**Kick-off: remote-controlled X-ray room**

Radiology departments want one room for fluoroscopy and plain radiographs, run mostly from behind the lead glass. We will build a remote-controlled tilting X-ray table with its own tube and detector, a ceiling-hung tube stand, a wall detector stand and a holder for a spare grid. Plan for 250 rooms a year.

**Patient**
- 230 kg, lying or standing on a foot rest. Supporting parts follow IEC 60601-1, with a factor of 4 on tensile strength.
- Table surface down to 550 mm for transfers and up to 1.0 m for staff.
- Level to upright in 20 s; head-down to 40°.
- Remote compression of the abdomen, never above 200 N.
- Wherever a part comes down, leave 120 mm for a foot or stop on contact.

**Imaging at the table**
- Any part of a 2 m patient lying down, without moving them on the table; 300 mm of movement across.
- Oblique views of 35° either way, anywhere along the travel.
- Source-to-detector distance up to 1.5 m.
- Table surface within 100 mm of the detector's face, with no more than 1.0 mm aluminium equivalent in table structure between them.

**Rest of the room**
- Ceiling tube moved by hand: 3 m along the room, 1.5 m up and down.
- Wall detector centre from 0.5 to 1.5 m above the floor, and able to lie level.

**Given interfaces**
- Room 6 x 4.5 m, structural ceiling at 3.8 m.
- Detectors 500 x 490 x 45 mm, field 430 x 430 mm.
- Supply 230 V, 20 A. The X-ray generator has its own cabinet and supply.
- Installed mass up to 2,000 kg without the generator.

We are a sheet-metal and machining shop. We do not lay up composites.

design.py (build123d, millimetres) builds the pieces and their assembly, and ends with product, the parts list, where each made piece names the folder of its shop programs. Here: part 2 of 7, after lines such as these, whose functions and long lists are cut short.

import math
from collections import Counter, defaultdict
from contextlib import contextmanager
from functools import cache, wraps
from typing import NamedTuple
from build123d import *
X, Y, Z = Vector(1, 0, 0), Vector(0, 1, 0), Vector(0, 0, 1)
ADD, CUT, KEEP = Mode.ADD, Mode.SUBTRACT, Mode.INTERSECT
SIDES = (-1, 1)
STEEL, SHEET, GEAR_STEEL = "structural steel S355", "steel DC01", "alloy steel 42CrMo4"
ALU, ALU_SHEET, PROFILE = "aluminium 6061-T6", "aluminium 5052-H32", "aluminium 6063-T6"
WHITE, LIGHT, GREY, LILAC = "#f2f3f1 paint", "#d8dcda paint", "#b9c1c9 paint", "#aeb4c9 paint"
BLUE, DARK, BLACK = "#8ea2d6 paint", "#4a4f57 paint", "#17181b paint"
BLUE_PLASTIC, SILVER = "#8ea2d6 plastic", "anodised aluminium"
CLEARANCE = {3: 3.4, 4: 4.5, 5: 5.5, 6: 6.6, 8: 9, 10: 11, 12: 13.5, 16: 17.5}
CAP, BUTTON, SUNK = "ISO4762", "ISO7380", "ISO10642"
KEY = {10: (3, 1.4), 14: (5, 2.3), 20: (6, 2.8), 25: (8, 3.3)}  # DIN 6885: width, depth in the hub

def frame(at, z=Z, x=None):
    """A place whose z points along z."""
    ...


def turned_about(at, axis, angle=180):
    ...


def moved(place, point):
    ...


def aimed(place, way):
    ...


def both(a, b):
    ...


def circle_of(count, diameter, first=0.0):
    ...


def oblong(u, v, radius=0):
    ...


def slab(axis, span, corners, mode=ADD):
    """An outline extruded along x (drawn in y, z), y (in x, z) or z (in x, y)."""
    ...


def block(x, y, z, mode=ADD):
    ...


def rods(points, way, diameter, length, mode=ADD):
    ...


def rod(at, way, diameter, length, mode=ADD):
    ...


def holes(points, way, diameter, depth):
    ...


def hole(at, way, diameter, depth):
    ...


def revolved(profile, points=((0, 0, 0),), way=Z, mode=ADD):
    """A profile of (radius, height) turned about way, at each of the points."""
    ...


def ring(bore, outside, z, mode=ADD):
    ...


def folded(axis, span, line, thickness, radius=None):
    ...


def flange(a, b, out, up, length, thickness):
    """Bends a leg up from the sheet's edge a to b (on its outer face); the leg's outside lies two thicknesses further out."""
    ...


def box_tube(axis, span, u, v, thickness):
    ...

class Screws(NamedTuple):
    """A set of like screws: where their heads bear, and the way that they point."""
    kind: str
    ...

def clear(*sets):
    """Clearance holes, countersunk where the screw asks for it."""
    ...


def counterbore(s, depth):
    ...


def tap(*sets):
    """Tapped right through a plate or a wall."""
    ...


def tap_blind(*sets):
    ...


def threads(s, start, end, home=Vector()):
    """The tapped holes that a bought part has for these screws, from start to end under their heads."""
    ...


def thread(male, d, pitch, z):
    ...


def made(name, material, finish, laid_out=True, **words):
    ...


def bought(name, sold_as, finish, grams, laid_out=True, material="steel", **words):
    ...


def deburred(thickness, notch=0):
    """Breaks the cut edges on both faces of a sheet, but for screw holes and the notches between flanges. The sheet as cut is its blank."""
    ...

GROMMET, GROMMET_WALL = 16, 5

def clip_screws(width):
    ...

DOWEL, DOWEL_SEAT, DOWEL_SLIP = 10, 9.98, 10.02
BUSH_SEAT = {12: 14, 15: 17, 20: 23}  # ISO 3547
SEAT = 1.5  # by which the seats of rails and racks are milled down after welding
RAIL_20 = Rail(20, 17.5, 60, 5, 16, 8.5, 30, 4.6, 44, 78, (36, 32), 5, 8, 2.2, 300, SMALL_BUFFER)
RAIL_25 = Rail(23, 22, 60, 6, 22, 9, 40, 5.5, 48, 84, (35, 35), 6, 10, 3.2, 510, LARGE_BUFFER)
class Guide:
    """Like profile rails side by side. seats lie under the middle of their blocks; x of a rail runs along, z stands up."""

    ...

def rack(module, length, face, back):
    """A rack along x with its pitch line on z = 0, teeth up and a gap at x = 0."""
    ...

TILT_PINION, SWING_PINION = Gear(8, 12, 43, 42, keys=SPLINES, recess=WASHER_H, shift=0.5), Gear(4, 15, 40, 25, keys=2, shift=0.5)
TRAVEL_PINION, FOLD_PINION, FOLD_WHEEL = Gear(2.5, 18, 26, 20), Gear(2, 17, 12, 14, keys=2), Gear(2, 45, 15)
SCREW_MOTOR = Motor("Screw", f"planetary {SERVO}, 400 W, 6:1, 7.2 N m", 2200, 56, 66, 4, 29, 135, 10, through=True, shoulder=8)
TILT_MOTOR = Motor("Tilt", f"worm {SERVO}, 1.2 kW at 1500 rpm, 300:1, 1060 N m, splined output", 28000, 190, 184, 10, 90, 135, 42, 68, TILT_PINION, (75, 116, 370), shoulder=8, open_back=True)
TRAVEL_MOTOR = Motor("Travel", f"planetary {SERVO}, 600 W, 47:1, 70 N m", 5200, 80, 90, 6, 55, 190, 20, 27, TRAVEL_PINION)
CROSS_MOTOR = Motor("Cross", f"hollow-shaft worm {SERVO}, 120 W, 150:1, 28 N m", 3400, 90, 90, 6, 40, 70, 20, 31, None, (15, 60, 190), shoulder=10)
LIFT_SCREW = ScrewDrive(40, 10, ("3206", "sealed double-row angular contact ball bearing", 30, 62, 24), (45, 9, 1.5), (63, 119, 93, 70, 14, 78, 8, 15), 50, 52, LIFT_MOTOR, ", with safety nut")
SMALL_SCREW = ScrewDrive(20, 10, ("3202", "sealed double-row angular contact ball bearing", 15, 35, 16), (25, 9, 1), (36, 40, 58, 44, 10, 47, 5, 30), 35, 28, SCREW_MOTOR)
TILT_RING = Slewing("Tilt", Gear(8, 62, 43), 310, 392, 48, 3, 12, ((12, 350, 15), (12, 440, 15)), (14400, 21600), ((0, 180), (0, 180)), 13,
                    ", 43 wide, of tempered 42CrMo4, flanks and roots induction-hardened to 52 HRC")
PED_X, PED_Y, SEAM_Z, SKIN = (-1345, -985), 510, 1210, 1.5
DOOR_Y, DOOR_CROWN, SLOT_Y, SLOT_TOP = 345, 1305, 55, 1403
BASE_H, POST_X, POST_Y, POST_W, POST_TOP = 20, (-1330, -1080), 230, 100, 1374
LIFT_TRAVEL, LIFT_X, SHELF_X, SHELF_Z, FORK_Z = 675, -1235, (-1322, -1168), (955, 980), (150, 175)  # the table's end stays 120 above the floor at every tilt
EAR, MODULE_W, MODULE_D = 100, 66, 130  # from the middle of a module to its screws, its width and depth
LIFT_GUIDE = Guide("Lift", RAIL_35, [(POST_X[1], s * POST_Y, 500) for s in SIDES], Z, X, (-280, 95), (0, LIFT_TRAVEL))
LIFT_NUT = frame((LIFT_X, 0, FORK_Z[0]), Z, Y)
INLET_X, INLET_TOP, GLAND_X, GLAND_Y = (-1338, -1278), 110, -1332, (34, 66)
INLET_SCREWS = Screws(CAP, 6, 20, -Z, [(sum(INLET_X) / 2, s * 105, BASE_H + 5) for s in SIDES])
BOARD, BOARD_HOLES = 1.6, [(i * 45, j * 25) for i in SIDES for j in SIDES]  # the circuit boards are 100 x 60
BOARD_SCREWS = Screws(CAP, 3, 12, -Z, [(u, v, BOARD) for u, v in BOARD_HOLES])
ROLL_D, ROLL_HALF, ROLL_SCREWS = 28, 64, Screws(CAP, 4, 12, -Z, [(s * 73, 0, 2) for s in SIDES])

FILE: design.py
@bought("Blind roll", "spring roll-up cover in a case, coated fabric 120 wide, 1000 of draw", "aluminium", 240, False, "aluminium")
def make_blind_roll():
    with BuildPart() as p:
        slab("x", (-ROLL_HALF, ROLL_HALF), oblong((-ROLL_D / 2, ROLL_D / 2), (0, ROLL_D), 5))
        slab("z", (0, 2), oblong((-ROLL_HALF - 16, ROLL_HALF + 16), (-8, 8), 4))
        clear(ROLL_SCREWS)
    return p.part


@bought("Base connector", "connector block with split gland for two 75 kV cables; sockets for mains 230 V 20 A with earth, the wall stand's motors, 24 V, CAN, Ethernet, "
        "stop loop and edges, anode stator, detector (Gigabit Ethernet, exposure sync) and exposure chamber", "zinc steel", 1800, material="aluminium")
def make_base_connector():
    with BuildPart() as p:
        slab("z", (BASE_H, INLET_TOP), oblong(INLET_X, (-92, 92), 6))
        slab("z", (BASE_H, BASE_H + 5), oblong((INLET_X[0] + 15, INLET_X[1] - 15), (-115, 115), 6))
        slab("z", (BASE_H, INLET_TOP), oblong((INLET_X[0] - 20, GLAND_X + 8), GLAND_Y, 8), CUT)  # the 75 kV cables pass through unbroken
        holes([(INLET_X[0], y, 50) for y in (-60, -5)], X, 42, 25)
        holes([(INLET_X[0], -80 + 16 * k, 92) for k in range(7)], X, 12, 15)
        clear(INLET_SCREWS)
    return p.part


DISTRIBUTOR_SCREWS = Screws(CAP, 5, 16, -Z, [(0, s * 32, 8) for s in SIDES])
DISTRIBUTOR = (35, 45, 40)  # half width, half length, height
BOX_EARTH = Pos(70, 28, 0)  # the earth stud beside it


def junction_box():
    u, v, height = DISTRIBUTOR
    slab("z", (0, height), oblong((-u, u), (-v, v), 5))
    clear(DISTRIBUTOR_SCREWS)
    counterbore(DISTRIBUTOR_SCREWS, height)


@bought("Distributor", "passive distributor for hybrid servo cables, one trunk, six keyed sockets and four for sensors", "#30343a plastic", 320, False, "PA6")
def make_distributor():
    with BuildPart() as p:
        junction_box()
    return p.part


@bought("Mast junction", "junction box with screened through-couplers: two servo motors, 24 V, Gigabit Ethernet with exposure sync, exposure chamber, edges, stop loop",
        "#30343a plastic", 380, False, "PA6")
def make_mast_junction():
    with BuildPart() as p:
        junction_box()
    return p.part


@cache
def module(name, sold_as, finish, grams):
    """A unit of the electrics, with two ears and a plug on its front; its back lies on y = 0."""
    @bought(name, sold_as, finish, grams, False, "aluminium")
    def make_module():
        with BuildPart() as p:
            block((-MODULE_W / 2, MODULE_W / 2), (0, MODULE_D), (12 - EAR, EAR - 12))
            block((-12, 12), (0, 3), (-EAR - 8, EAR + 8))
            holes([(0, 0, s * EAR) for s in SIDES], Y, CLEARANCE[4], 3)
            block((-22, 22), (MODULE_D, MODULE_D + 24), (-30, 30))  # keyed plug
        return p.part
    return make_module


# ---------------------------------------------------------------- lift carriage

TILT_Z, SADDLE_X, NECK_X, PLATE_X = 610, (-1025, -1000), (-1000, -980), (-980, -960)
TILT_PINION_Z = TILT_Z - TILT_RING.gear.reach - TILT_PINION.reach
TILT_AT = frame((PLATE_X[1], 0, TILT_Z), X, Y)
TILT_DRIVE = frame((SADDLE_X[0], 0, TILT_PINION_Z), X, Z)
PLATE_LINE = [(260, 245), (260, 730), (130, 895), (-130, 895), (-260, 730), (-260, 245)]
PLATE_TOP, COVER_X, CABLE_WAY, GUSSET_Y, NECK_Z = 885, (-980, -911.5), 76, (160, 172), (262, 722)
GUSSET_FOOT_X, GUSSET_FOOT_Z = SADDLE_X[0] - 50, BASE_H + 10  # the gussets' feet land on the base plate before the nut leaves its screw
SADDLE_SCREWS = LIFT_GUIDE.block_screws(25, 35)
TILT_MOTOR_SCREWS = TILT_MOTOR.screws(25, 45).at(TILT_DRIVE)
LIFT_NUT_SCREWS = Screws(CAP, 8, 35, -Z, LIFT_SCREW.nut_holes(25)).at(LIFT_NUT)
NECK_SCREWS = Screws(CAP, 12, 35, -X, [(PLATE_X[1], s * 28, TILT_Z + z) for s in SIDES for z in (-125, -70, 58, 95)])
NECK_DOWELS = [(PLATE_X[1] - 40, 0, z) for z in (400, 690)]  # they carry the tilt torque
RING_SCREWS = TILT_RING.bolts(False, 35, 50).at(TILT_AT)
BAND_SCREWS = Screws(BUTTON, 5, 12, -Y, [(sum(PLATE_X) / 2, PLATE_LINE[0][0] + SKIN, z) for z in (300, 680)])
LIFT_TURN = turned_about((sum(PLATE_X) / 2, 0, 0), Z)
PINION_BEARING = ("NU1010", "cylindrical roller bearing, static 56 kN", 50, 80, 16)
PINION_SEAT = PINION_BEARING[3] - 0.03  # N7
PINION_BEARING_AT = frame((PLATE_X[1] - PINION_BEARING[4], 0, TILT_PINION_Z), X)
LINER_AT = frame((SADDLE_X[0], 0, TILT_Z), -X, Z)
LINER_BORE, LINER_D, LINER_L, LINER_LEAD = 70, CABLE_WAY - 0.5, PLATE_X[1] - SADDLE_X[0] + 2, 1
LINER_FLANGE, LINER_LIP, LINER_MOUTH = 116, 8, 6  # the flange's diameter and thickness, the radius at the mouth
LINER_SCREWS = Screws(BUTTON, 5, 16, -Z, [(s * 49, 0, LINER_LIP) for s in SIDES])


@made("Saddle", STEEL, DARK)
def make_saddle():
    with BuildPart() as p:
        half = [(272, FORK_Z[0], 12), (272, 660, 12), (120, 660, 30), (SLOT_Y + 5, NECK_Z[1] + 8, 12)]
        slab("x", SADDLE_X, half + [(-y, z, r) for y, z, r in half[::-1]])
        for y in both(80, 185):
            slab("x", SADDLE_X, oblong(y, (450, 600), 40), CUT)
        hole(TILT_DRIVE.position, X, TILT_MOTOR.pilot, 25)
        hole((SADDLE_X[0], 0, TILT_Z), X, CABLE_WAY, 25)
        clear(SADDLE_SCREWS, TILT_MOTOR_SCREWS)
        tap_blind(LINER_SCREWS.at(LINER_AT))
    return p.part


@made("Cable liner", "acetal (POM)", "white plastic", False)
def make_cable_liner():  # the table's cables turn and slide in it, through saddle, neck and ring plate
    bore, outside, rim = LINER_BORE / 2, LINER_D / 2, LINER_FLANGE / 2
    with BuildPart() as p:
        revolved([(bore, -LINER_L), (outside - LINER_LEAD, -LINER_L), (outside, LINER_LEAD - LINER_L), (outside, 0), (rim, 0), (rim, LINER_LIP), (bore, LINER_LIP, LINER_MOUTH)])
        clear(LINER_SCREWS)
    return p.part


@made("Neck", STEEL, DARK)
def make_neck():
    with BuildPart() as p:
        slab("x", NECK_X, oblong((5 - SLOT_Y, SLOT_Y - 5), NECK_Z, 8))
        hole((NECK_X[0], 0, TILT_PINION_Z), X, 54, 25)
        hole((NECK_X[0], 0, TILT_Z), X, CABLE_WAY, 25)
        holes([(NECK_X[0], y, z) for _, y, z in NECK_DOWELS], X, DOWEL_SEAT, 25)
        tap(NECK_SCREWS)
    return p.part


@made("Nut fork", STEEL, DARK)
def make_nut_fork():
    half, side = LIFT_SCREW.nut[0] / 2 + 0.25, GUSSET_Y[0]
    with BuildPart() as p:
        slab("z", FORK_Z, [(SADDLE_X[0], -side), (SADDLE_X[0], side), (LIFT_X + 25, side, 20), (LIFT_X - 45, 60, 10), (LIFT_X - 45, -60, 10), (LIFT_X + 25, -side, 20)])
        slab("z", FORK_Z, oblong((LIFT_X - 100, LIFT_X + half), (-half, half), half), CUT)
        clear(LIFT_NUT_SCREWS)
    return p.part


@made("Fork gusset", STEEL, DARK)
def make_fork_gusset():
    with BuildPart() as p:
        foot = [(GUSSET_FOOT_X, FORK_Z[0], 20), (GUSSET_FOOT_X, GUSSET_FOOT_Z), (SADDLE_X[0], GUSSET_FOOT_Z)]
        slab("y", GUSSET_Y, [*foot, (SADDLE_X[0], 390), (SADDLE_X[0] - 20, 390), (LIFT_X + 35, FORK_Z[1] + 20), (LIFT_X + 35, FORK_Z[0])])
    return p.part


@made("Ring plate", STEEL, DARK)
def make_ring_plate():
    with BuildPart() as p:
        slab("x", PLATE_X, [(y, min(z, PLATE_TOP), 6) for y, z in PLATE_LINE])
        for s in SIDES:
            slab("x", PLATE_X, [(s * 75, 290, 20), (s * 225, 290, 20), (s * 225, 470, 20), (s * 75, 385, 20)], CUT)
        hole((PLATE_X[0], 0, TILT_Z), X, CABLE_WAY, 20)
        hole((PLATE_X[0], 0, TILT_PINION_Z), X, 72, 20)
        hole((PLATE_X[1], 0, TILT_PINION_Z), -X, PINION_SEAT, PINION_BEARING[4])
        holes([(PLATE_X[0], s * y, z) for s in SIDES for y, z in ((200, 272), (110, 870))], X, 9, 20)  # hold it on the mill
        holes(NECK_DOWELS, X, DOWEL_SLIP, 40)
        holes(TILT_RING.pins(False, 0, TILT_AT), -X, DOWEL_SEAT, 20)
        clear(NECK_SCREWS)
        tap(RING_SCREWS)
        tap_blind(BAND_SCREWS, BAND_SCREWS.at(LIFT_TURN))
    return p.part


@made("Carriage band", SHEET, GREY)
def make_carriage_band():
    with BuildPart() as p:
        folded("x", COVER_X, PLATE_LINE[::-1], SKIN, 3)
        clear(BAND_SCREWS, BAND_SCREWS.at(LIFT_TURN))
    return p.part


@made("Carriage mask", SHEET, GREY)
def make_carriage_mask():
    with BuildPart() as p:
        slab("x", (COVER_X[1] - SKIN, COVER_X[1]), [(y, z, 3) for y, z in PLATE_LINE])
        hole((COVER_X[1], 0, TILT_Z), -X, 2 * TILT_RING.gear.radius - 12, SKIN)
    return p.part


@made("Carriage sill", SHEET, GREY)
def make_carriage_sill():  # shuts the tilt gear in from below
    reach, low = PLATE_LINE[0][0] + SKIN, PLATE_LINE[0][1]
    with BuildPart() as p:
        slab("z", (low - SKIN, low), oblong(COVER_X, (-reach, reach), 2))
    return p.part


# ---------------------------------------------------------------- table frame

HUB_X, HUB_R, LINK_Y, LINK_Z = (-910, -885), 250, (95, 245), (75, 175)
BEAM_X, BEAM_Z, ARM_Y, ARM_TOP = (-552, -305), (175, 375), (1000, 1020), 382  # BEAM_X: its milled faces
ARM_REAR, ARM_SLOPE = BEAM_X[0] - 6, [(-290, 170), (420, 280)]
END_Y, SCAN, ALONG = 1073.5, 565, 800
CROSS = (-135, 215)  # 350 of stroke; at its rear end the tabletop and its accessories stay a finger's 25 from the column
BEAM_TURN, HALF_TURN = turned_about((sum(BEAM_X) / 2, 0, 0), Z), turned_about((0, 0, 0), Z)
RACK_Z, RACK_LENGTH, RACK_FACE, PINION_Y = 260.5, 1220, 35, -190
SHAFT_X, SHAFT_Z, CROSS_SEAT = 45, 330, 1031

COLUMN_GUIDE = Guide("Travel", RAIL_25, [(BEAM_X[0], 0, z) for z in (215, 335)], Y, -X, (-85, 85), (-SCAN, SCAN), end_blocks=True)
CROSS_GUIDE = Guide("Cross", RAIL_20, [(0, s * sum(ARM_Y) / 2, ARM_TOP) for s in SIDES], X, Z, (-170, 130), CROSS)
BEAM_SHOULDER = (COLUMN_GUIDE.places[0].position.Z - RAIL_25.width / 2, 680)  # the lower rail lies against it: height, half length
HUB_SEAT, RIB_X, RIB_SPAN, RIB_TOP = (370, 496, 1), (HUB_X[1], HUB_X[1] + 20), (75, HUB_R), 590  # the ring's seat: diameters and depth
HUB_FACE = HUB_X[1] - PLATE_X[1]
HUB_SCREWS = TILT_RING.bolts(True, HUB_FACE, 50).at(TILT_AT)
GUARD_X = (HUB_X[1] + 20, HUB_X[1] + 23)
GUARD_SCREWS = Screws(SUNK, 4, 35, -X, [(GUARD_X[1], y, TILT_Z + z) for y, z in circle_of(4, 340, 45)])
EAR_Y, EAR_TOP = (HUB_R - 51, HUB_R), 980  # the cable carrier starts here
EAR_SCREWS = Screws(BUTTON, 5, 16, -Z, [(sum(HUB_X) / 2, y, EAR_TOP + 4) for y in (EAR_Y[0] + 28, EAR_Y[0] + 41)])
HUB_CLIPS = {62: frame((HUB_X[1], -1.75, 735), X, Z), 32: frame((HUB_X[1], 5, 450), X, Z)}  # by width
FRAME_BOX = frame((BEAM_X[1], 900, 275), X, Y)
RACK_AT = frame((BEAM_X[0] - RACK_FACE / 2, PINION_Y, RACK_Z), Z, Y)
RACK_SCREWS = Screws(BUTTON, 6, 45, -Y, [(k * 190, RACK_FACE / 2, -11.5) for k in range(-3, 4)])
CROSS_DRIVE = frame((SHAFT_X, -ARM_Y[0], SHAFT_Z), -Y, X)
CROSS_MOTOR_SCREWS = CROSS_MOTOR.screws(20, 30).at(CROSS_DRIVE)
SLOPE_WAY = (Vector(ARM_SLOPE[1][0], 0, ARM_SLOPE[1][1]) - Vector(ARM_SLOPE[0][0], 0, ARM_SLOPE[0][1])).normalized()
BELLY_AT = frame((ARM_SLOPE[0][0], 0, ARM_SLOPE[0][1]), SLOPE_WAY.cross(Y), SLOPE_WAY)
BELLY_SCREWS = Screws(BUTTON, 5, 12, Z, [(u, s * sum(ARM_Y) / 2, -2 * SKIN) for u in (50, 355, 660) for s in SIDES])

BELLY_ANGLE, BELLY_ANGLE_Y, BELLY_ANGLE_U = (80, 40, 4), ARM_Y[0] - 5, (296, 625)  # legs and wall, half length, the heels' places up the slope
BELLY_ANGLES = (BELLY_AT * frame(X * BELLY_ANGLE_U[0], -X, -Y), BELLY_AT * frame(X * BELLY_ANGLE_U[1], Z, -Y))
HATCH_SCREWS = Screws(BUTTON, 5, 12, -Y, [(x, END_Y + SKIN, 324) for x in (-540, -440, -340)])
HOOD_Y = (830, 1030)
HOOD_SCREWS = Screws(BUTTON, 5, 12, -Z, [(x, sum(ARM_Y) / 2, ARM_TOP + SKIN) for x in (-530, -440)])
FASCIA_X, FASCIA_Z = 420, (280, 400)
FASCIA_SCREWS = Screws(CAP, 6, 16, -X, [(FASCIA_X + 5, s * sum(ARM_Y) / 2, z) for s in SIDES for z in (300, 322)])
MESH = oblong((-598, -452), (192, 288), 3)
DATA_Y, DATA_Z, BEAM_WALL = 835, (290, 262), 10  # the image cable and the chamber's lead leave the beam here
# Bumpers under all that comes down on a foot or a knee: their sizes and places
BUMPER_H, BUMPER_MID, BELLY_END, BELLY_FRONT = 20, 620, 955, 685
LINK_BUMPER, HUB_BUMPER, BEAM_BUMPER, END_BUMPER, FRONT_BUMPER = ((*size, BUMPER_H) for size in ((540, 120), (470, 24), (700, 200), (620, 45), (1960, 45)))
UNDER_LINK = {s: frame((HUB_X[1] + 285, s * sum(LINK_Y) / 2, LINK_Z[0]), -Z, X) for s in SIDES}
UNDER_BEAM = {s: frame((sum(BEAM_X) / 2, s * BUMPER_MID, BEAM_Z[0]), -Z, Y) for s in SIDES}
UNDER_END = {s: BELLY_AT * frame((340, s * BELLY_END, -SKIN), -Z, X) for s in SIDES}
UNDER_HUB, UNDER_FRONT = frame((sum(HUB_X) / 2, 0, LINK_Z[0] - 8), -Z, Y), BELLY_AT * frame((BELLY_FRONT, 0, -SKIN), -Z, Y)


@made("Hub plate", STEEL, DARK)
def make_hub_plate():
    with BuildPart() as p:
        slab("x", HUB_X, [(-HUB_R, LINK_Z[0] - 8, 10), (HUB_R, LINK_Z[0] - 8, 10), (HUB_R, EAR_TOP, 3), (EAR_Y[0], EAR_TOP, 3), (EAR_Y[0], TILT_Z + HUB_R, 15), (-HUB_R, TILT_Z + HUB_R, HUB_R)])
        revolved(oblong((HUB_SEAT[0] / 2, HUB_SEAT[1] / 2), (0, HUB_SEAT[2])), [(HUB_X[0], 0, TILT_Z)], X, CUT)
        holes(TILT_RING.pins(True, HUB_FACE, TILT_AT), -X, DOWEL_SEAT, 25)
        slab("x", HUB_X, oblong((-36, 36), (TILT_Z - 85, TILT_Z + 85), 25), CUT)  # cable way
        tap_blind(EAR_SCREWS, *[clip_screws(width).at(place) for width, place in HUB_CLIPS.items()])
        clear(HUB_SCREWS)
        holes([(HUB_X[1], y, z) for _, y, z in GUARD_SCREWS.heads], -X, GUARD_SCREWS.d, 25)
    return p.part


@made("Hub rib", STEEL, DARK)
def make_hub_rib():  # welded on all round, it makes the plate 45 thick between the links and the ring
    (near, far), low = RIB_SPAN, LINK_Z[1]
    with BuildPart() as p:
        slab("x", RIB_X, oblong((near, far - 4), (low, RIB_TOP), 6))
        holes([(RIB_X[0], y, z) for _, y, z in HUB_SCREWS.heads + GUARD_SCREWS.heads if y > near and z < RIB_TOP], X, 24, 20)
    return p.part


@made("Hub guard", ALU_SHEET, GREY)
@deburred(3)
def make_hub_guard():
    with BuildPart() as p:
        rod((GUARD_X[0], 0, TILT_Z), X, 2 * HUB_R, GUARD_X[1] - GUARD_X[0])
        clear(GUARD_SCREWS)
    return p.part


@made("Link tube", STEEL, DARK)
def make_link_tube():
    with BuildPart() as p:
        box_tube("x", (HUB_X[1], BEAM_X[1] - 15), LINK_Y, LINK_Z, 6)
    return p.part


@made("Main beam", STEEL, LIGHT)
def make_main_beam():
    with BuildPart() as p:
        box_tube("y", (-ARM_Y[0], ARM_Y[0]), (BEAM_X[0] - SEAT, BEAM_X[1] + SEAT), BEAM_Z, BEAM_WALL)
        high, half = BEAM_SHOULDER
        for x, s in zip(BEAM_X, SIDES):  # the seats of rails and racks
            block((x, x + s * SEAT), (-ARM_Y[0], ARM_Y[0]), (high, BEAM_Z[1]), CUT)
            for y in both(half, ARM_Y[0]):
                block((x, x + s * SEAT), y, BEAM_Z, CUT)
        for s in (COLUMN_GUIDE.screws, COLUMN_GUIDE.end_screws, RACK_SCREWS.at(RACK_AT)):
            tap(s, s.at(BEAM_TURN))
        tap(DISTRIBUTOR_SCREWS.at(FRAME_BOX))
        hole(FRAME_BOX.position, -X, 36, BEAM_WALL)  # the cables' ways
        hole((sum(BEAM_X) / 2, 0, BEAM_Z[0]), Z, 70, BEAM_WALL)
        holes([(BEAM_X[1], DATA_Y, z) for z in DATA_Z], -X, GROMMET, BEAM_WALL)
    return p.part


def cross_arm(side):
    y = (side * ARM_Y[0], side * ARM_Y[1])
    slab("y", y, [(ARM_REAR, ARM_SLOPE[0][1], 4), *ARM_SLOPE, (FASCIA_X, ARM_TOP), (ARM_REAR, ARM_TOP)])
    slab("y", y, [(-255, 215, 20), (-40, 248, 20), (-40, 345, 20), (-255, 345, 20)], CUT)
    slab("y", y, oblong((-510, -345), (215, 290), 25), CUT)
    onto = Pos(0, (side - 1) * sum(ARM_Y) / 2, 0)
    tap_blind(CROSS_GUIDE.screws, CROSS_GUIDE.buffers, BELLY_SCREWS.at(BELLY_AT), FASCIA_SCREWS, HOOD_SCREWS.at(onto))
    holes([(x, min(y), z) for x, _, z in HATCH_SCREWS.heads], Y, HATCH_SCREWS.d, 20)


@made("Head arm", STEEL, LIGHT)
def make_head_arm():
    with BuildPart() as p:
        cross_arm(-1)
        hole(CROSS_DRIVE.position, -Y, CROSS_MOTOR.pilot, 20)
        clear(CROSS_MOTOR_SCREWS)
    return p.part


@made("Foot arm", STEEL, LIGHT)
def make_foot_arm():
    with BuildPart() as p:
        cross_arm(1)
        hole((SHAFT_X, ARM_Y[0], SHAFT_Z), Y, BUSH_SEAT[TRAVEL_PINION.bore], 20)
    return p.part


@made("Travel rack", "steel C45", "bright steel", False)
def make_travel_rack():
    with BuildPart() as p:
        rack(TRAVEL_PINION.module, RACK_LENGTH, RACK_FACE, 19.5)
        clear(RACK_SCREWS)
    return p.part


SHAFT_END = CROSS_SEAT + TRAVEL_PINION.width - 0.5
KEY_LENGTH, KEY_H, KEYSEAT = 22, 6, 3.5
KEY_STATIONS = (-CROSS_SEAT - 12, 40 - ARM_Y[0], CROSS_SEAT + 12)


def key_outline(station):
    half = KEY[TRAVEL_PINION.bore][0] / 2
    return oblong((station - KEY_LENGTH / 2, station + KEY_LENGTH / 2), (-half, half), half)


@made("Cross shaft", "steel C45", "bright steel", False)
def make_cross_shaft():
    radius = TRAVEL_PINION.bore / 2
    with BuildPart() as p:
        rod((-SHAFT_END, 0, 0), X, 2 * radius, 2 * SHAFT_END)
        for station in KEY_STATIONS:
            slab("z", (radius - KEYSEAT, radius), key_outline(station), CUT)  # DIN 6885 A
        for s in SIDES:
            tap_blind(Screws(SUNK, 6, 10, -X * s, [(s * SHAFT_END, 0, 0)]))
    return p.part


@bought("Parallel key", "parallel key DIN 6885 A 6 x 6 x 22", "bright steel", 6, False)
def make_parallel_key():
    with BuildPart() as p:
        slab("z", (0, KEY_H), key_outline(0))
    return p.part


@bought("Thrust sleeve", "sintered bronze spacer 20.1 x 30 x 10.8", "bronze", 30, False, "bronze")
def make_thrust_sleeve():  # locates the cross shaft between foot pinion and arm
    with BuildPart() as p:
        ring(TRAVEL_PINION.bore + 0.1, 30, (0, CROSS_SEAT - ARM_Y[1] - 0.2))
    return p.part


@made("Belly cover", ALU_SHEET, LIGHT, False)
@deburred(SKIN)
def make_belly_cover():
    with BuildPart() as p:
        slab("z", (-SKIN, 0), oblong((0, 712), (-ARM_Y[1], ARM_Y[1]), 3))
        clear(BELLY_SCREWS)
    return p.part


@made("Belly angle", PROFILE, "aluminium", False)
def make_belly_angle():  # two stiffen the belly from arm to arm and guide the detector's cable carrier, which starts on the rear one
    long, short, thick = BELLY_ANGLE
    with BuildPart() as p:
        slab("x", (-BELLY_ANGLE_Y, BELLY_ANGLE_Y), [(0, 0), (long, 0), (long, thick), (thick, thick), (thick, short), (0, short)])
        clear(*[s.at(BELLY_ANGLES[0].inverse()) for s in (SCAN_FOOT_SCREWS, ANGLE_CLIP_SCREWS)])
    return p.part


def end_cover():
    """The cover at the foot end: a face with four edges turned in."""
    low, high = ARM_SLOPE
    edge = lambda x, z: (x, END_Y, z)
    rear, foot, ledge = (-627, 401), (-604, low[1]), (-400, 401)
    slab("y", (END_Y - SKIN, END_Y), [(rear[0], 325), foot, low, high, (FASCIA_X, 396), (404, 396), (404, 429, 4), (-372, 429, 4), (-372, 401), rear])
    flange(moved(BELLY_AT, (8, END_Y, 0)), moved(BELLY_AT, (708, END_Y, 0)), aimed(BELLY_AT, -Z), -Y, END_Y - ARM_Y[0], SKIN)
    flange(edge(foot[0] + 6, foot[1]), edge(low[0] - 6, low[1]), -Z, -Y, 42, SKIN)
    flange(edge(rear[0], 331), edge(rear[0], rear[1] - 6), -X, -Y, 42, SKIN)
    flange(edge(rear[0] + 6, rear[1]), edge(*ledge), Z, -Y, 42, SKIN)
    slab("y", (END_Y - SKIN, END_Y), oblong((-603, -443), (184, 296), 4), CUT)
    hole((10, END_Y, 417), -Y, 14, SKIN)  # sight hole
    clear(HATCH_SCREWS, BELLY_SCREWS.at(BELLY_AT))


@made("Foot end cover", SHEET, LIGHT)
@deburred(SKIN, notch=30)
def make_foot_end_cover():
    with BuildPart() as p:
        end_cover()
    return p.part


@made("Head end cover", SHEET, LIGHT)
@deburred(SKIN, notch=30)
def make_head_end_cover():
    with BuildPart() as p:
        end_cover()
        mirror(about=Plane.XZ, mode=Mode.REPLACE)
    return p.part


@made("Hatch", SHEET, LIGHT)
@deburred(SKIN)
def make_hatch():
    with BuildPart() as p:
        slab("y", (END_Y, END_Y + SKIN), [(-626, 342, 4), (-605, 170, 4), (-286, 170, 4), (-314, 342, 4)])
        slab("y", (END_Y, END_Y + SKIN), MESH, CUT)
        clear(HATCH_SCREWS)
    return p.part


@made("Vent mesh", SHEET, "#7c8884 paint")
@deburred(1)
def make_vent_mesh():
    with BuildPart() as p:
        slab("y", (END_Y - 1, END_Y), oblong((-602, -444), (185, 295), 4))
        for k in range(12):
            slab("y", (END_Y - 1, END_Y), oblong((-595, -455), (194.5 + 8 * k, 197.5 + 8 * k), 1.5), CUT)
    return p.part


@made("Rail hood", SHEET, LIGHT)
@deburred(SKIN)
def make_rail_hood():
    with BuildPart() as p:
        folded("y", HOOD_Y, [(-410, ARM_TOP + SKIN), (-588, ARM_TOP + SKIN), (-588, 460), (-640 + SKIN, 460)], SKIN)
        clear(HOOD_SCREWS, HOOD_SCREWS.at(Pos(0, sum(HOOD_Y) - sum(ARM_Y), 0)))
    return p.part


@made("Hood apron", SHEET, LIGHT)
@deburred(SKIN)
def make_hood_apron():
    with BuildPart() as p:
        slab("x", (-640, SKIN - 640), [(HOOD_Y[0], 300, 4), (HOOD_Y[1], 300, 4), (HOOD_Y[1], 460), (HOOD_Y[0], 460)])
    return p.part


# ---------------------------------------------------------------- fascia

BROW = [(440, FASCIA_Z[1]), (470, 340)]  # the slanted face
BUMPER_Y, SHORT_BUMPER_Y, SLEEVE_Y, STOP_Y, CUFF_Y = (-990, -311), (376, 739), (-310, 219), (220, 375), (740, 829)
HEAD_CAP_Y, FOOT_CAP_Y = (-END_Y - 3, -991), (830, END_Y + 3)
STOP_AT, STOP_PANEL = frame((492, 325, 311), X, Z), 3
KEYPAD_AT, KEYPAD_L, KEYPAD_W = frame((469, -25, 371), (2, 0, 1), Y), 400, 60
KEYPAD_TAIL, FASCIA_WAYS = (150, -12, 0), ((125, 345), (325, 311))
TAIL_GROMMET = KEYPAD_AT * Pos(KEYPAD_TAIL) * Pos(0, 0, -12.97)  # on the brow
KEY_BOARD_AT = frame((FASCIA_X - 6, 20, 345), -X, Y)
KEY_BOARD_SCREWS = BOARD_SCREWS.at(KEY_BOARD_AT)
SLEEVE_X, END_WALL, WALL_FILLET = FASCIA_X + 1, 3, 1.5
END_DRAFT, SHUT_OFF = 1, 3  # the lean of a closed and of an open moulded end; the neighbour's end follows it
TRIM_LEAN = {HEAD_CAP_Y: (END_DRAFT, SHUT_OFF), BUMPER_Y: (-SHUT_OFF, 0), SLEEVE_Y: (0, -SHUT_OFF), STOP_Y: (SHUT_OFF, SHUT_OFF),
             SHORT_BUMPER_Y: (-SHUT_OFF, -SHUT_OFF), CUFF_Y: (SHUT_OFF, -SHUT_OFF), FOOT_CAP_Y: (SHUT_OFF, END_DRAFT)}
SLEEVE_INSIDE = [(SLEEVE_X, 279.6), (472, 280.6, 3), (484, 293.5, 7), (484, 334.3, 17), (451, 400.2, 3), (SLEEVE_X, 400.7)]
SLEEVE_OUTSIDE = [(SLEEVE_X, 404.5), (452.5, 404, 6), (487, 335, 20), (487, 292, 10), (474, 276.85, 6), (SLEEVE_X, 275.85)]


def trim_screws(*spans):
    """Two screws from below for each part of the trim, but only one for the head cap."""
    return Screws(BUTTON, 4, 10, Z, [(433, y, FASCIA_Z[0] - 4) for a, b in spans for y in (a + 20, min(b - 20, ARM_Y[0] - 20)) if y > -ARM_Y[1]])


TRIM_SCREWS = trim_screws(BUMPER_Y, SHORT_BUMPER_Y, SLEEVE_Y, STOP_Y, CUFF_Y, HEAD_CAP_Y, FOOT_CAP_Y)


@made("Fascia rail", PROFILE, "#dfe2ec paint")
def make_fascia_rail():
    (low, high), back = FASCIA_Z, FASCIA_X
    with BuildPart() as p:
        slab("y", (-ARM_Y[1] - 10, ARM_Y[1] + 10), [(back, low), (441, low), (441, low + 4), (back + 5, low + 4, 1), (back + 5, high - 4, 1), (437.5, high - 4, 1),
                                                   (466, 339), (466, 331), (470, 331), BROW[1], (*BROW[0], 5), (back, high)])
        clear(FASCIA_SCREWS)
        tap(TRIM_SCREWS, KEY_BOARD_SCREWS)
        holes([(back, y, z) for y, z in FASCIA_WAYS], X, GROMMET, GROMMET_WALL)
        hole(moved(KEYPAD_AT, KEYPAD_TAIL), aimed(KEYPAD_AT, -Z), GROMMET, 22)
    return p.part


def trim_ends(y, x):
    """Where a part of the trim begins and ends at this depth."""
    return [end - s * (x - SLEEVE_X) * math.tan(math.radians(lean)) for end, s, lean in zip(y, SIDES, TRIM_LEAN[y])]


def trim(y, section, shifts=(0, 0)):
    """A length of a section between its leaning ends."""
    slab("y", (y[0] - 20, y[1] + 20), section)
    back, front = ([(x, end + by) for end, by in zip(trim_ends(y, x), shifts)] for x in (FASCIA_X, FASCIA_X + 100))
    slab("z", (250, 430), back + front[::-1], KEEP)


def bumper(y):
    trim(y, [(424, FASCIA_Z[0]), (466, FASCIA_Z[0], 4), (475, 293, 6), (475, 324, 6), (470.2, 332), (470.2, 339), (478, 326, 10), (478, 292, 9), (468, 276, 6), (424, 276)])
    clear(TRIM_SCREWS)


@made("Long bumper", "PVC", BLUE_PLASTIC)
def make_long_bumper():
    with BuildPart() as p:
        bumper(BUMPER_Y)
    return p.part


@made("Short bumper", "PVC", BLUE_PLASTIC)
def make_short_bumper():
    with BuildPart() as p:
        bumper(SHORT_BUMPER_Y)
    return p.part


@made("Keypad sleeve", "PVC", BLUE_PLASTIC)
def make_keypad_sleeve():
    with BuildPart() as p:
        trim(SLEEVE_Y, SLEEVE_INSIDE + SLEEVE_OUTSIDE)
        hole(moved(KEYPAD_AT, KEYPAD_TAIL), aimed(KEYPAD_AT, -Z), 14, 4)
        clear(TRIM_SCREWS)
    return p.part


def round_closed_end(form, radius):
    if corners := [e for e in form.edges() if abs(e.center().Y) > END_Y - END_WALL and e.center().X > SLEEVE_X + 1]:
        fillet(corners, radius)


def sleeve_form(y):
    """A length of the trim as a solid."""
    with BuildPart() as form:
        trim(y, SLEEVE_OUTSIDE)
        round_closed_end(form, WALL_FILLET + END_WALL)
        if y == STOP_Y:
            revolved([(0, -30), (33, -30), (31, 22, 1.5), (27.5, 22, 1.5), (27, 0, WALL_FILLET), (0, 0)], [STOP_AT.position], X)  # shroud
            fillet(form.edges(Select.NEW), WALL_FILLET)
    return form.part


def moulded_sleeve(y):
    """Open at both ends, or closed where it ends the fascia."""
    with BuildPart() as hollow:
        trim(y, SLEEVE_INSIDE, [-s * END_WALL if abs(end) > END_Y else s * 10 for end, s in zip(y, SIDES)])
        round_closed_end(hollow, WALL_FILLET)
    with BuildPart() as shell:
        add(sleeve_form(y))
        add(hollow.part, mode=CUT)
        if y == STOP_Y:
            revolved([(0, -22), (29.5, -22), (29, -STOP_PANEL, WALL_FILLET), (0, -STOP_PANEL)], [STOP_AT.position], X, CUT)
            hole(STOP_AT.position, -X, 22.3, STOP_PANEL)  # panel hole of a 22 mm button
    return shell.part


@made("Fascia cuff", "ABS", BLUE_PLASTIC)
def make_fascia_cuff():
    with BuildPart() as p:
        add(moulded_sleeve(CUFF_Y))
        clear(TRIM_SCREWS)
    return p.part


@made("Stop housing", "ABS", BLUE_PLASTIC)
def make_stop_housing():
    with BuildPart() as p:
        add(moulded_sleeve(STOP_Y))
        clear(TRIM_SCREWS)
    return p.part


@made("Head cap", "ABS", BLUE_PLASTIC)
def make_head_cap():
    with BuildPart() as p:
        add(moulded_sleeve(HEAD_CAP_Y))
        clear(TRIM_SCREWS)
    return p.part


@made("Foot cap", "ABS", BLUE_PLASTIC)
def make_foot_cap():
    with BuildPart() as p:
        add(moulded_sleeve(FOOT_CAP_Y))
        clear(TRIM_SCREWS)
    return p.part


@bought("Keypad", "membrane keypad with 16 keys and position display, self-adhesive, 5 V", "#eceef4 plastic", 90, False, "PC")
def make_keypad():
    keys = [(-175 + 32 * k, -15) for k in range(11)] + [(95 + 32 * k, 13) for k in range(3)] + [(-175, 13), (-143, 13)]
    with BuildPart() as p:
        slab("z", (0, 1.5), oblong((-KEYPAD_L / 2, KEYPAD_L / 2), (-KEYPAD_W / 2, KEYPAD_W / 2), 6))
        rods([(u, v, 1.5) for u, v in keys], Z, 17, 1.5)
    return p.part


@made("Keypad bezel", "PVC", BLUE_PLASTIC, False)
def make_keypad_bezel():  # the keys lie sunk in it
    with BuildPart() as p:
        for ends, sides, radius, mode in ((20, 7, 8, ADD), (1, 1, 7, CUT)):
            slab("z", (0, 5), oblong((-KEYPAD_L / 2 - ends, KEYPAD_L / 2 + ends), (-KEYPAD_W / 2 - sides, KEYPAD_W / 2 + sides), radius), mode)
    return p.part


@bought("Keypad display", "membrane keypad with 16 keys and position display, self-adhesive, 5 V", "#1d2140 plastic", 20, False, "PC")
def make_keypad_display():
    with BuildPart() as p:
        slab("z", (1.5, 2.5), oblong((-115, 20), (3, 23), 2))
    return p.part


STOP_BUTTON = "latching mushroom stop button 22 mm, low head, 2 NC"


@bought("Stop button", STOP_BUTTON, "#a3202c plastic", 20, False, "PA6", threads=[thread(True, 22, 1.5, (0, -12))])
def make_stop_button():
    with BuildPart() as p:
        revolved([(0, -12), (11, -12), (11, 0), (14.5, 0), (14.5, 8), (10, 8), (10, 13), (15, 13), (15, 25, 5), (0, 25)])
    return p.part


@bought("Stop contacts", STOP_BUTTON, "grey plastic", 28, False, "PA6", threads=[thread(False, 22, 1.5, (-STOP_PANEL, -13))])
def make_stop_contacts():
    with BuildPart() as p:
        ring(22, 29, (-13, -STOP_PANEL))
        block((-12, 12), (-14, 14), (-47, -13))
    return p.part


def circuit_board():
    slab("z", (0, BOARD), oblong((-50, 50), (-30, 30)))
    holes([(u, v, 0) for u, v in BOARD_HOLES], Z, 3.2, BOARD)


@made("Keypad board", "FR4", "green", False)
def make_keypad_board():
    with BuildPart() as p:
        circuit_board()
    return p.part


@made("Safety board", "FR4", "green", False)
def make_safety_board():
    with BuildPart() as p:
        circuit_board()
    return p.part


@made("Edge board", "FR4", "green", False)
def make_edge_board():
    with BuildPart() as p:
        circuit_board()
    return p.part


# ---------------------------------------------------------------- detector carriage

CARRIAGE_X = (-617, -592)
TRAVEL_DRIVE = frame((CARRIAGE_X[0], PINION_Y, RACK_Z + TRAVEL_PINION.radius), X, -Z)
CARRIAGE_SCREWS = COLUMN_GUIDE.block_screws(17, 25)
TRAVEL_MOTOR_SCREWS = TRAVEL_MOTOR.screws(25, 35, SUNK).at(TRAVEL_DRIVE)
TRAY_Z, TRAY_X, TRAY_Y, OUTRIGGER_Y = 361, 255, 252, (28, 38)
LUG_HALF, LUG_LOW, LUG_TOP, LUG_PORT = 40, 36, 62, oblong((-18, 18), (-20, 20), 5)  # the outrigger's lug, from the middle of its cable port
TIE_X, TIE_Z, TIE_HOLE = (-15, 105), TRAY_Z - 8, 5.5  # cable ties keep the gearmotor's cable over the cross shaft
DETECTOR_Z = (TRAY_Z + 5, TRAY_Z + 50)
TRAY_SCREWS = Screws(SUNK, 4, 12, -Z, [(x, s * sum(OUTRIGGER_Y) / 2, TRAY_Z + 3) for x in (-200, -100, 0) for s in SIDES])
DETECTOR_SCREWS = Screws(BUTTON, 6, 14, Z, [(i * 200, j * 200, TRAY_Z) for i in SIDES for j in SIDES])
GRID_X, GRID_Y, GRID_FIELD, GRID_HANDLE, GRID_SHOULDER = 241, 226, 219.5, 330, 232  # the grid slides in along x, on the chamber's face
CHAMBER_Z, GRID_TONGUE = (DETECTOR_Z[1], DETECTOR_Z[1] + 3.5), 1.5
GRID_Z = (CHAMBER_Z[1], CHAMBER_Z[1] + 3)
GUIDE_END, GUIDE_Y, GUIDE_TOP, FELT = 245, (GRID_FIELD + 0.5, GRID_Y + 1.7, 245), GRID_Z[1] + 0.5, 2  # GUIDE_Y: its lip, wall and back
GRID_SCREWS = Screws(SUNK, 4, 16, -Z, [(x, s * 237, GUIDE_TOP) for x in (-220, 0, 220) for s in SIDES])


def carriage_seats(place):
    """What both carriages have: the rail blocks' screws and the gearmotor's seat."""
    clear(CARRIAGE_SCREWS.at(place), TRAVEL_MOTOR_SCREWS.at(place))
    counterbore(CARRIAGE_SCREWS.at(place), 8)
    hole(moved(place, TRAVEL_DRIVE.position), aimed(place, X), TRAVEL_MOTOR.pilot, 25)


@made("Detector carriage", ALU, SILVER)
def make_detector_carriage():
    with BuildPart() as p:
        slab("x", [sum(BEAM_X) - x for x in CARRIAGE_X], [(-130, 195, 10), (130, 195, 10), (240, 238, 10), (240, 328, 10), (130, TRAY_Z - 1), (-130, TRAY_Z - 1, 10)])
        carriage_seats(BEAM_TURN)
    return p.part


@made("Outrigger", ALU, SILVER)
def make_outrigger():  # the lug of one takes the cable carrier's head, that of the other the cables' clamp
    root = sum(BEAM_X) - CARRIAGE_X[0]
    on_lug = lambda corners: [(q.X, q.Z, radius) for u, v, radius in corners for q in [moved(LUG_AT, (u, 0, v))]]
    lug = on_lug([(-LUG_HALF, LUG_TOP, 12), (-LUG_HALF, -LUG_LOW, 3), (LUG_HALF, -LUG_LOW, 3), (LUG_HALF, LUG_HALF, 3)])
    with BuildPart() as p:
        slab("y", OUTRIGGER_Y, [(root, 215), (root + 20, 215), (10, TRAY_Z - 19), *lug, (230, TRAY_Z), (root, TRAY_Z)])
        slab("y", OUTRIGGER_Y, on_lug(LUG_PORT), CUT)
        holes([(x, OUTRIGGER_Y[0], TIE_Z) for x in TIE_X], Y, TIE_HOLE, OUTRIGGER_Y[1] - OUTRIGGER_Y[0])
        tap(SCAN_HEAD_SCREWS.at(Pos(0, sum(OUTRIGGER_Y), 0)))
        tap_blind(TRAY_SCREWS, clip_screws(SCAN_CLIP).at(LUG_CLIP))
    return p.part


@made("Detector tray", ALU_SHEET, SILVER)
def make_detector_tray():
    with BuildPart() as p:
        folded("x", (-TRAY_X, TRAY_X), [(-TRAY_Y, TRAY_Z + 45), (-TRAY_Y, TRAY_Z), (TRAY_Y, TRAY_Z), (TRAY_Y, TRAY_Z + 45)], 3)
        clear(TRAY_SCREWS, DETECTOR_SCREWS)
    return p.part


@bought("Beam stop", "lead sheet 2 mm, 500 x 480, punched", "#5d6169 paint", 5400, material="lead")
def make_beam_stop():  # X-ray shielding, exempt under RoHS annex IV, 5; painted, and shut in between tray and detector
    with BuildPart() as p:
        block((-250, 250), (-240, 240), (TRAY_Z + 3, DETECTOR_Z[0]))
        clear(DETECTOR_SCREWS)
    return p.part


@bought("Flat detector", "flat panel X-ray detector 430 x 430, 24 V 60 W, Gigabit Ethernet and exposure sync", BLACK, 14000, material="aluminium",
        threads=lambda home: threads(DETECTOR_SCREWS, 5, 15, home) + threads(GRID_SCREWS, GUIDE_TOP - DETECTOR_Z[1], 19, home))
def make_flat_detector():
    with BuildPart() as p:
        slab("z", DETECTOR_Z, oblong((-250, 250), (-245, 245), 10))  # 500 x 490 x 45
        holes(DETECTOR_SCREWS.heads, Z, 6, 15)
        holes(GRID_SCREWS.heads, -Z, 4, 19)
    return p.part


@bought("Exposure chamber", "three-field solid-state exposure chamber 482 x 448 x 3.5, self-adhesive", "#b9bcc2 paint", 900, material="aluminium")
def make_exposure_chamber():
    with BuildPart() as p:
        block((-GRID_X, GRID_X), (2 - GRID_Y, GRID_Y - 2), CHAMBER_Z)
    return p.part


@bought("Scatter grid", "slide-in anti-scatter grid 482 x 452, 12:1, in a frame with handle", "#2a2c30 paint", 1700, material="aluminium")
def make_scatter_grid():
    half = [(-GRID_X, GRID_Y - 2), (8 - GRID_X, GRID_Y), (GUIDE_END, GRID_Y), (GUIDE_END, GRID_SHOULDER), (GUIDE_END + 12, GRID_SHOULDER, 5),
            (GUIDE_END + 12, 90, 20), (GRID_HANDLE, 70, 12)]
    with BuildPart() as p:
        slab("z", GRID_Z, half + [(c[0], -c[1], *c[2:]) for c in half[::-1]])
        for y in both(GRID_FIELD, GRID_SHOULDER):
            block((-GRID_X, GUIDE_END), y, (GRID_Z[0] + GRID_TONGUE, GRID_Z[1]), CUT)  # the tongues that run in the guides
        slab("z", GRID_Z, oblong((GRID_HANDLE - 40, GRID_HANDLE - 10), (-50, 50), 12), CUT)
    return p.part


@made("Grid guide", PROFILE, SILVER)
def make_grid_guide():
    (lip, side, back), roof = GUIDE_Y, GRID_Z[0] + GRID_TONGUE + 0.3
    with BuildPart() as p:
        slab("x", (-GUIDE_END, GUIDE_END), [(side, DETECTOR_Z[1]), (back, DETECTOR_Z[1]), (back, GUIDE_TOP, 1), (lip, GUIDE_TOP), (lip, roof), (side, roof)])
        clear(GRID_SCREWS)
    return p.part

@bought("Grid felt", "self-adhesive felt strip 5 x 2, 480 long", "black fabric", 2, material="felt")
def make_grid_felt():  # squeezed 0.3 by the grid's tongue, it keeps the grid in
    with BuildPart() as p:
        block((5 - GUIDE_END, GUIDE_END - 5), (GUIDE_Y[1] - FELT, GUIDE_Y[1]), (DETECTOR_Z[1], DETECTOR_Z[1] + 5))
    return p.part


# ---------------------------------------------------------------- cross slide and tabletop

TOP_X, TOP_Y, TOP_Z, PANEL_X, PANEL_Z = 400, 1050, 500, 345, 490
CLEAR_X, LEDGE_Z = 300, 486  # the beam passes between the side profiles' ledges; the drive lies under the rear one
MEMBER_Y, MEMBER_Z, BAR_X, BAR_Z = (955, 1066), (412, 424), (370, 400), (427, 472)
ROLLER_Z, ROLLER_D, ROLLER_SEAT, ROLLER_STATIONS = 450, 22, 10, (-1000, -620, -235, 235, 620, 1000)
LONG_X, LONG_Z, LONG_PLATE_Y, CROSS_RACK_Y = -320, 452.5, (847, 859), 1044
SLIDE_FLIP = turned_about((0, 0, sum(MEMBER_Z) / 2), X)
LONG_STACK = frame((LONG_X, LONG_PLATE_Y[1], LONG_Z), Y, X)
TAIL_STACK = frame((LONG_X, -LONG_PLATE_Y[1], LONG_Z), -Y, X)
LONG_BOLTS, TAIL_SCREWS = SMALL_SCREW.bolts.at(LONG_STACK), SMALL_SCREW.bolts._replace(length=45, heads=SCREW_MOTOR.corners(SMALL_SCREW.housing))
LONG_NUT = frame((LONG_X, 15, LONG_Z), -Y, X)
CROSS_RACK_X = SHAFT_X - 5 * math.pi * TRAVEL_PINION.module
MEMBER_SCREWS = CROSS_GUIDE.block_screws(12, 18)
BAR_SCREWS = Screws(BUTTON, 8, 35, Z, [(i * sum(BAR_X) / 2, j * y, MEMBER_Z[0]) for i in SIDES for j in SIDES for y in (972, 1044)])
CROSS_RACK_SCREWS = Screws(CAP, 6, 25, -Z, [(CROSS_RACK_X + x, s * CROSS_RACK_Y, MEMBER_Z[1]) for x in (-160, 0, 160) for s in SIDES])
WEB_X, TRACK_X, TRACK_Z, TRACK_STRIP, LEAD_IN = 350, (355, 368), (433, 470), 2, (16, 1.4)  # LEAD_IN: length and rise of the strip's ends
# A flat deck shuts the drive in, 7.5 under the panel; the profiles' webs run in slots too narrow for a finger
TROUGH_X, TROUGH_Y, TROUGH_SHEET, SLOT_PLAY, LID_SHEET, DECK = 286, LONG_PLATE_Y[0] - 8, 3, 0.8, 2, (481, 482.5)
DECK_X, WALL_Y = WEB_X - SLOT_PLAY, (MEMBER_Y[1] - 10, MEMBER_Y[1])
BRACKET_SCREWS = Screws(SUNK, 6, 16, X, [(-TRACK_X[0], y, ROLLER_Z) for y in (-33, -13, 7)])
PAD_STATIONS, PAD_GAP = (-900, -160, 160, 900), 0.2  # the side bars are set to this gap on their screws
END_EDGE, END_EDGE_Z, END_LEADS = (576, 42, 16), 461, (10, 270)  # it stops the top before its end draws a hand against the deck
END_BLOCK_SCREWS = Screws(BUTTON, 6, 14, -Y, [(s * 320, WALL_Y[1] + 8, END_EDGE_Z) for s in SIDES])
LATCH_STATIONS, LATCH_Z = [215 * k for k in range(-4, 5)], 488
T_SLOT = [(TOP_X, 484), (395, 484), (395, 481), (389, 481), (389, 495), (395, 495), (395, 492), (TOP_X, 492)]


@made("End member", STEEL, LIGHT)
def make_end_member():
    tongue = (LONG_X - 32, LONG_X + 65)
    with BuildPart() as p:
        slab("z", MEMBER_Z, [(-TOP_X, MEMBER_Y[0], 3), (tongue[0], MEMBER_Y[0], 10), (tongue[0], LONG_PLATE_Y[0] - 3, 3), (tongue[1], LONG_PLATE_Y[0] - 3, 3),
                             (tongue[1], MEMBER_Y[0], 10), (TOP_X, MEMBER_Y[0], 3), (TOP_X, MEMBER_Y[1], 3), (-TOP_X, MEMBER_Y[1], 3)])
        clear(MEMBER_SCREWS, BAR_SCREWS, CROSS_RACK_SCREWS)
    return p.part


@made("End wall", STEEL, LIGHT)
def make_end_wall():  # welded on, it makes a beam of the end member
    with BuildPart() as p:
        block((-DECK_X, DECK_X), WALL_Y, (MEMBER_Z[1], DECK[0]))
        holes([(x, WALL_Y[0], END_EDGE_Z) for x in END_LEADS], Y, 11, 10)  # for the edge's leads
        holes([(x, WALL_Y[0], z) for x, _, z in LONG_BOLTS.heads], Y, 5, 10)  # for the driver
        tap(END_BLOCK_SCREWS)
    return p.part


def side_bar():
    block(BAR_X, (-MEMBER_Y[1], MEMBER_Y[1]), BAR_Z)
    holes([(BAR_X[0], y, ROLLER_Z) for y in ROLLER_STATIONS], X, ROLLER_SEAT, 30)  # H7 for the rollers' shanks, then M10 x 1
    tap_blind(BAR_SCREWS)


@made("Side bar", STEEL, "#b4b7c2 paint")
def make_side_bar():
    with BuildPart() as p:
        side_bar()
    return p.part


@made("Rear bar", STEEL, "#b4b7c2 paint")
def make_rear_bar():
    with BuildPart() as p:
        side_bar()
        mirror(about=Plane.YZ, mode=Mode.REPLACE)
        holes(BRACKET_SCREWS.heads, -X, 15, 50)  # the nut bracket's screws go in through these
    return p.part


@made("Side trough", STEEL, "#b4b7c2 paint")
def make_side_trough():  # stitch-welded under a bar, it stiffens it, carries the deck and houses the screw
    low = MEMBER_Z[1]
    with BuildPart() as p:
        folded("y", (-TROUGH_Y, TROUGH_Y), [(DECK_X, DECK[0]), (TROUGH_X, DECK[0]), (TROUGH_X, low), (BAR_X[1], low)], TROUGH_SHEET)
        block((WEB_X, BAR_X[1]), (-MEMBER_Y[1], MEMBER_Y[1]), (low, BAR_Z[0]))
        holes([(TROUGH_X, y, ROLLER_Z) for y in ROLLER_STATIONS], X, ROLLER_D + 2, TROUGH_SHEET)  # the rollers go in through these
        clear(BAR_SCREWS)
    return p.part


@made("Track lid", "stainless steel 304", "stainless steel")
@deburred(LID_SHEET)
def make_track_lid():  # covers the rollers
    with BuildPart() as p:
        block((TRACK_X[0] + SLOT_PLAY, BAR_X[1] - 1), (-MEMBER_Y[1], MEMBER_Y[1]), (BAR_Z[1], BAR_Z[1] + LID_SHEET))
    return p.part


ROLLER_STUD, ROLLER_SHANK = 23, 11


@bought("Glide pad", "self-adhesive glide pad, oil-filled polyamide 100 x 37 x 1.8, ends chamfered", "white plastic", 6, material="PA6")
def make_glide_pad():
    back, face = BAR_X[0], TRACK_X[1] + PAD_GAP
    with BuildPart() as p:
        slab("z", TRACK_Z, [(back, -50), (back, 50), (back - 0.6, 50), (face, 42), (face, -42), (back - 0.6, -50)])
    return p.part


ROLLER_LINE = [(0, -ROLLER_STUD), (5, -ROLLER_STUD), (5, 0), (8, 0), (8, 2), (ROLLER_D / 2, 2), (ROLLER_D / 2, 14, 0.5), (0, 14)]
ROLLER_THREAD = [thread(True, 10, 1, (-ROLLER_SHANK, -ROLLER_STUD))]


@bought("Track roller", "stud track roller KR 22 PP, 22 x 12, hexagon socket, shank 10 h7, M10 x 1", "blackened steel", 45, False, threads=ROLLER_THREAD)
def make_track_roller():
    with BuildPart() as p:
        revolved(ROLLER_LINE)
    return p.part


@bought("Guide roller", "stud roller with polyamide tyre, 22 x 12, 400 N, shank 10 h7, M10 x 1", "white plastic", 30, False, threads=ROLLER_THREAD)
def make_guide_roller():  # runs on bare aluminium
    with BuildPart() as p:
        revolved(ROLLER_LINE)
    return p.part


@made("Cross rack", "steel C45", "blackened steel", False)
def make_cross_rack():
    back = MEMBER_Z[0] - SHAFT_Z - TRAVEL_PINION.radius
    with BuildPart() as p:
        rack(TRAVEL_PINION.module, CROSS[1] - CROSS[0] + 50, 20, back)
        tap_blind(Screws(CAP, 6, 13, Z, [(x - CROSS_RACK_X, 0, -back) for x, y, _ in CROSS_RACK_SCREWS.heads if y > 0]))
    return p.part


@made("Drive plate", STEEL, LIGHT)
def make_drive_plate():  # one at each end of the screw
    port = SMALL_SCREW.port / 2
    with BuildPart() as p:
        slab("y", LONG_PLATE_Y, oblong((-DECK_X, LONG_X + 60), (MEMBER_Z[1], DECK[0])))
        slab("y", LONG_PLATE_Y, oblong((LONG_X - port, LONG_X + port), (LONG_Z - port, TOP_Z), port), CUT)  # the screw is lowered in with its drive
        tap(LONG_BOLTS)
    return p.part


@bought("Buffer ring", "rubber buffer ring 21 x 35 x 22", "black rubber", 16, False, "rubber")
def make_buffer_ring():
    with BuildPart() as p:
        ring(21, 35, (0, LONG_PLATE_Y[0] - ALONG - 25))
    return p.part


@bought("Spill cover", "carbon fibre sheet 1.5, cut to 698 x 2132, 0.15 mm Al", "#24262b plastic", 3400, material="carbon fibre")
def make_spill_cover():  # the deck: it keeps fluids and hands off the detector and both drives
    with BuildPart() as p:
        block((-DECK_X, DECK_X), (-MEMBER_Y[1], MEMBER_Y[1]), DECK)
    return p.part


@made("Nut bracket", ALU, SILVER)
def make_nut_bracket():
    with BuildPart() as p:
        slab("y", (-41, 15), oblong((-WEB_X, LONG_X + 28), (LONG_Z - 22.5, LONG_Z + 22.5)))
        hole(LONG_NUT.position, -Y, SMALL_SCREW.nut[0], 56)
        tap_blind(SMALL_SCREW.nut_screws.at(LONG_NUT))
        tap(BRACKET_SCREWS)
    return p.part


def side_profile():
    """The front one: accessory slot outside, roller track below, a ledge for the panel."""
    low, high = ROLLER_Z - ROLLER_D / 2 - 0.6, ROLLER_Z + ROLLER_D / 2 + TRACK_STRIP
    (floor, mouth), (foot, roof), over_lid = TRACK_X, TRACK_Z, BAR_Z[1] + LID_SHEET + 3.5
    slab("y", (-TOP_Y, TOP_Y), [(WEB_X, foot, 2), (mouth, foot, 1), (mouth, low), (floor, low), (floor, high), (mouth, high), (mouth, roof, 1), (floor, roof), (floor, over_lid),
                                (TOP_X, over_lid, 2), *T_SLOT, (TOP_X, TOP_Z, 2), (PANEL_X, TOP_Z), (PANEL_X, PANEL_Z), (CLEAR_X, PANEL_Z), (CLEAR_X, LEDGE_Z), (WEB_X, LEDGE_Z)])
    revolved([(0, 0), (3.3, 0), (3.3, 19), (0, 21)], [(TOP_X, y, LATCH_Z) for y in LATCH_STATIONS], -X, CUT)


@made("Front profile", PROFILE, "#d5d8e0 paint")
def make_front_profile():
    with BuildPart() as p:
        side_profile()
    return p.part


@made("Rear profile", PROFILE, "#d5d8e0 paint")
def make_rear_profile():
    with BuildPart() as p:
        side_profile()
        mirror(about=Plane.YZ, mode=Mode.REPLACE)
        clear(BRACKET_SCREWS)
    return p.part


@made("Track strip", "stainless spring steel 301", "stainless steel")
def make_track_strip():  # the rollers run on it
    roof, (run, rise) = ROLLER_Z + ROLLER_D / 2, LEAD_IN
    half = [(TOP_Y - run, roof), (TOP_Y, roof + rise), (TOP_Y, roof + TRACK_STRIP)]
    with BuildPart() as p:
        slab("x", (TRACK_X[1] - 12, TRACK_X[1]), half + [(-y, z) for y, z in half[::-1]])
    return p.part
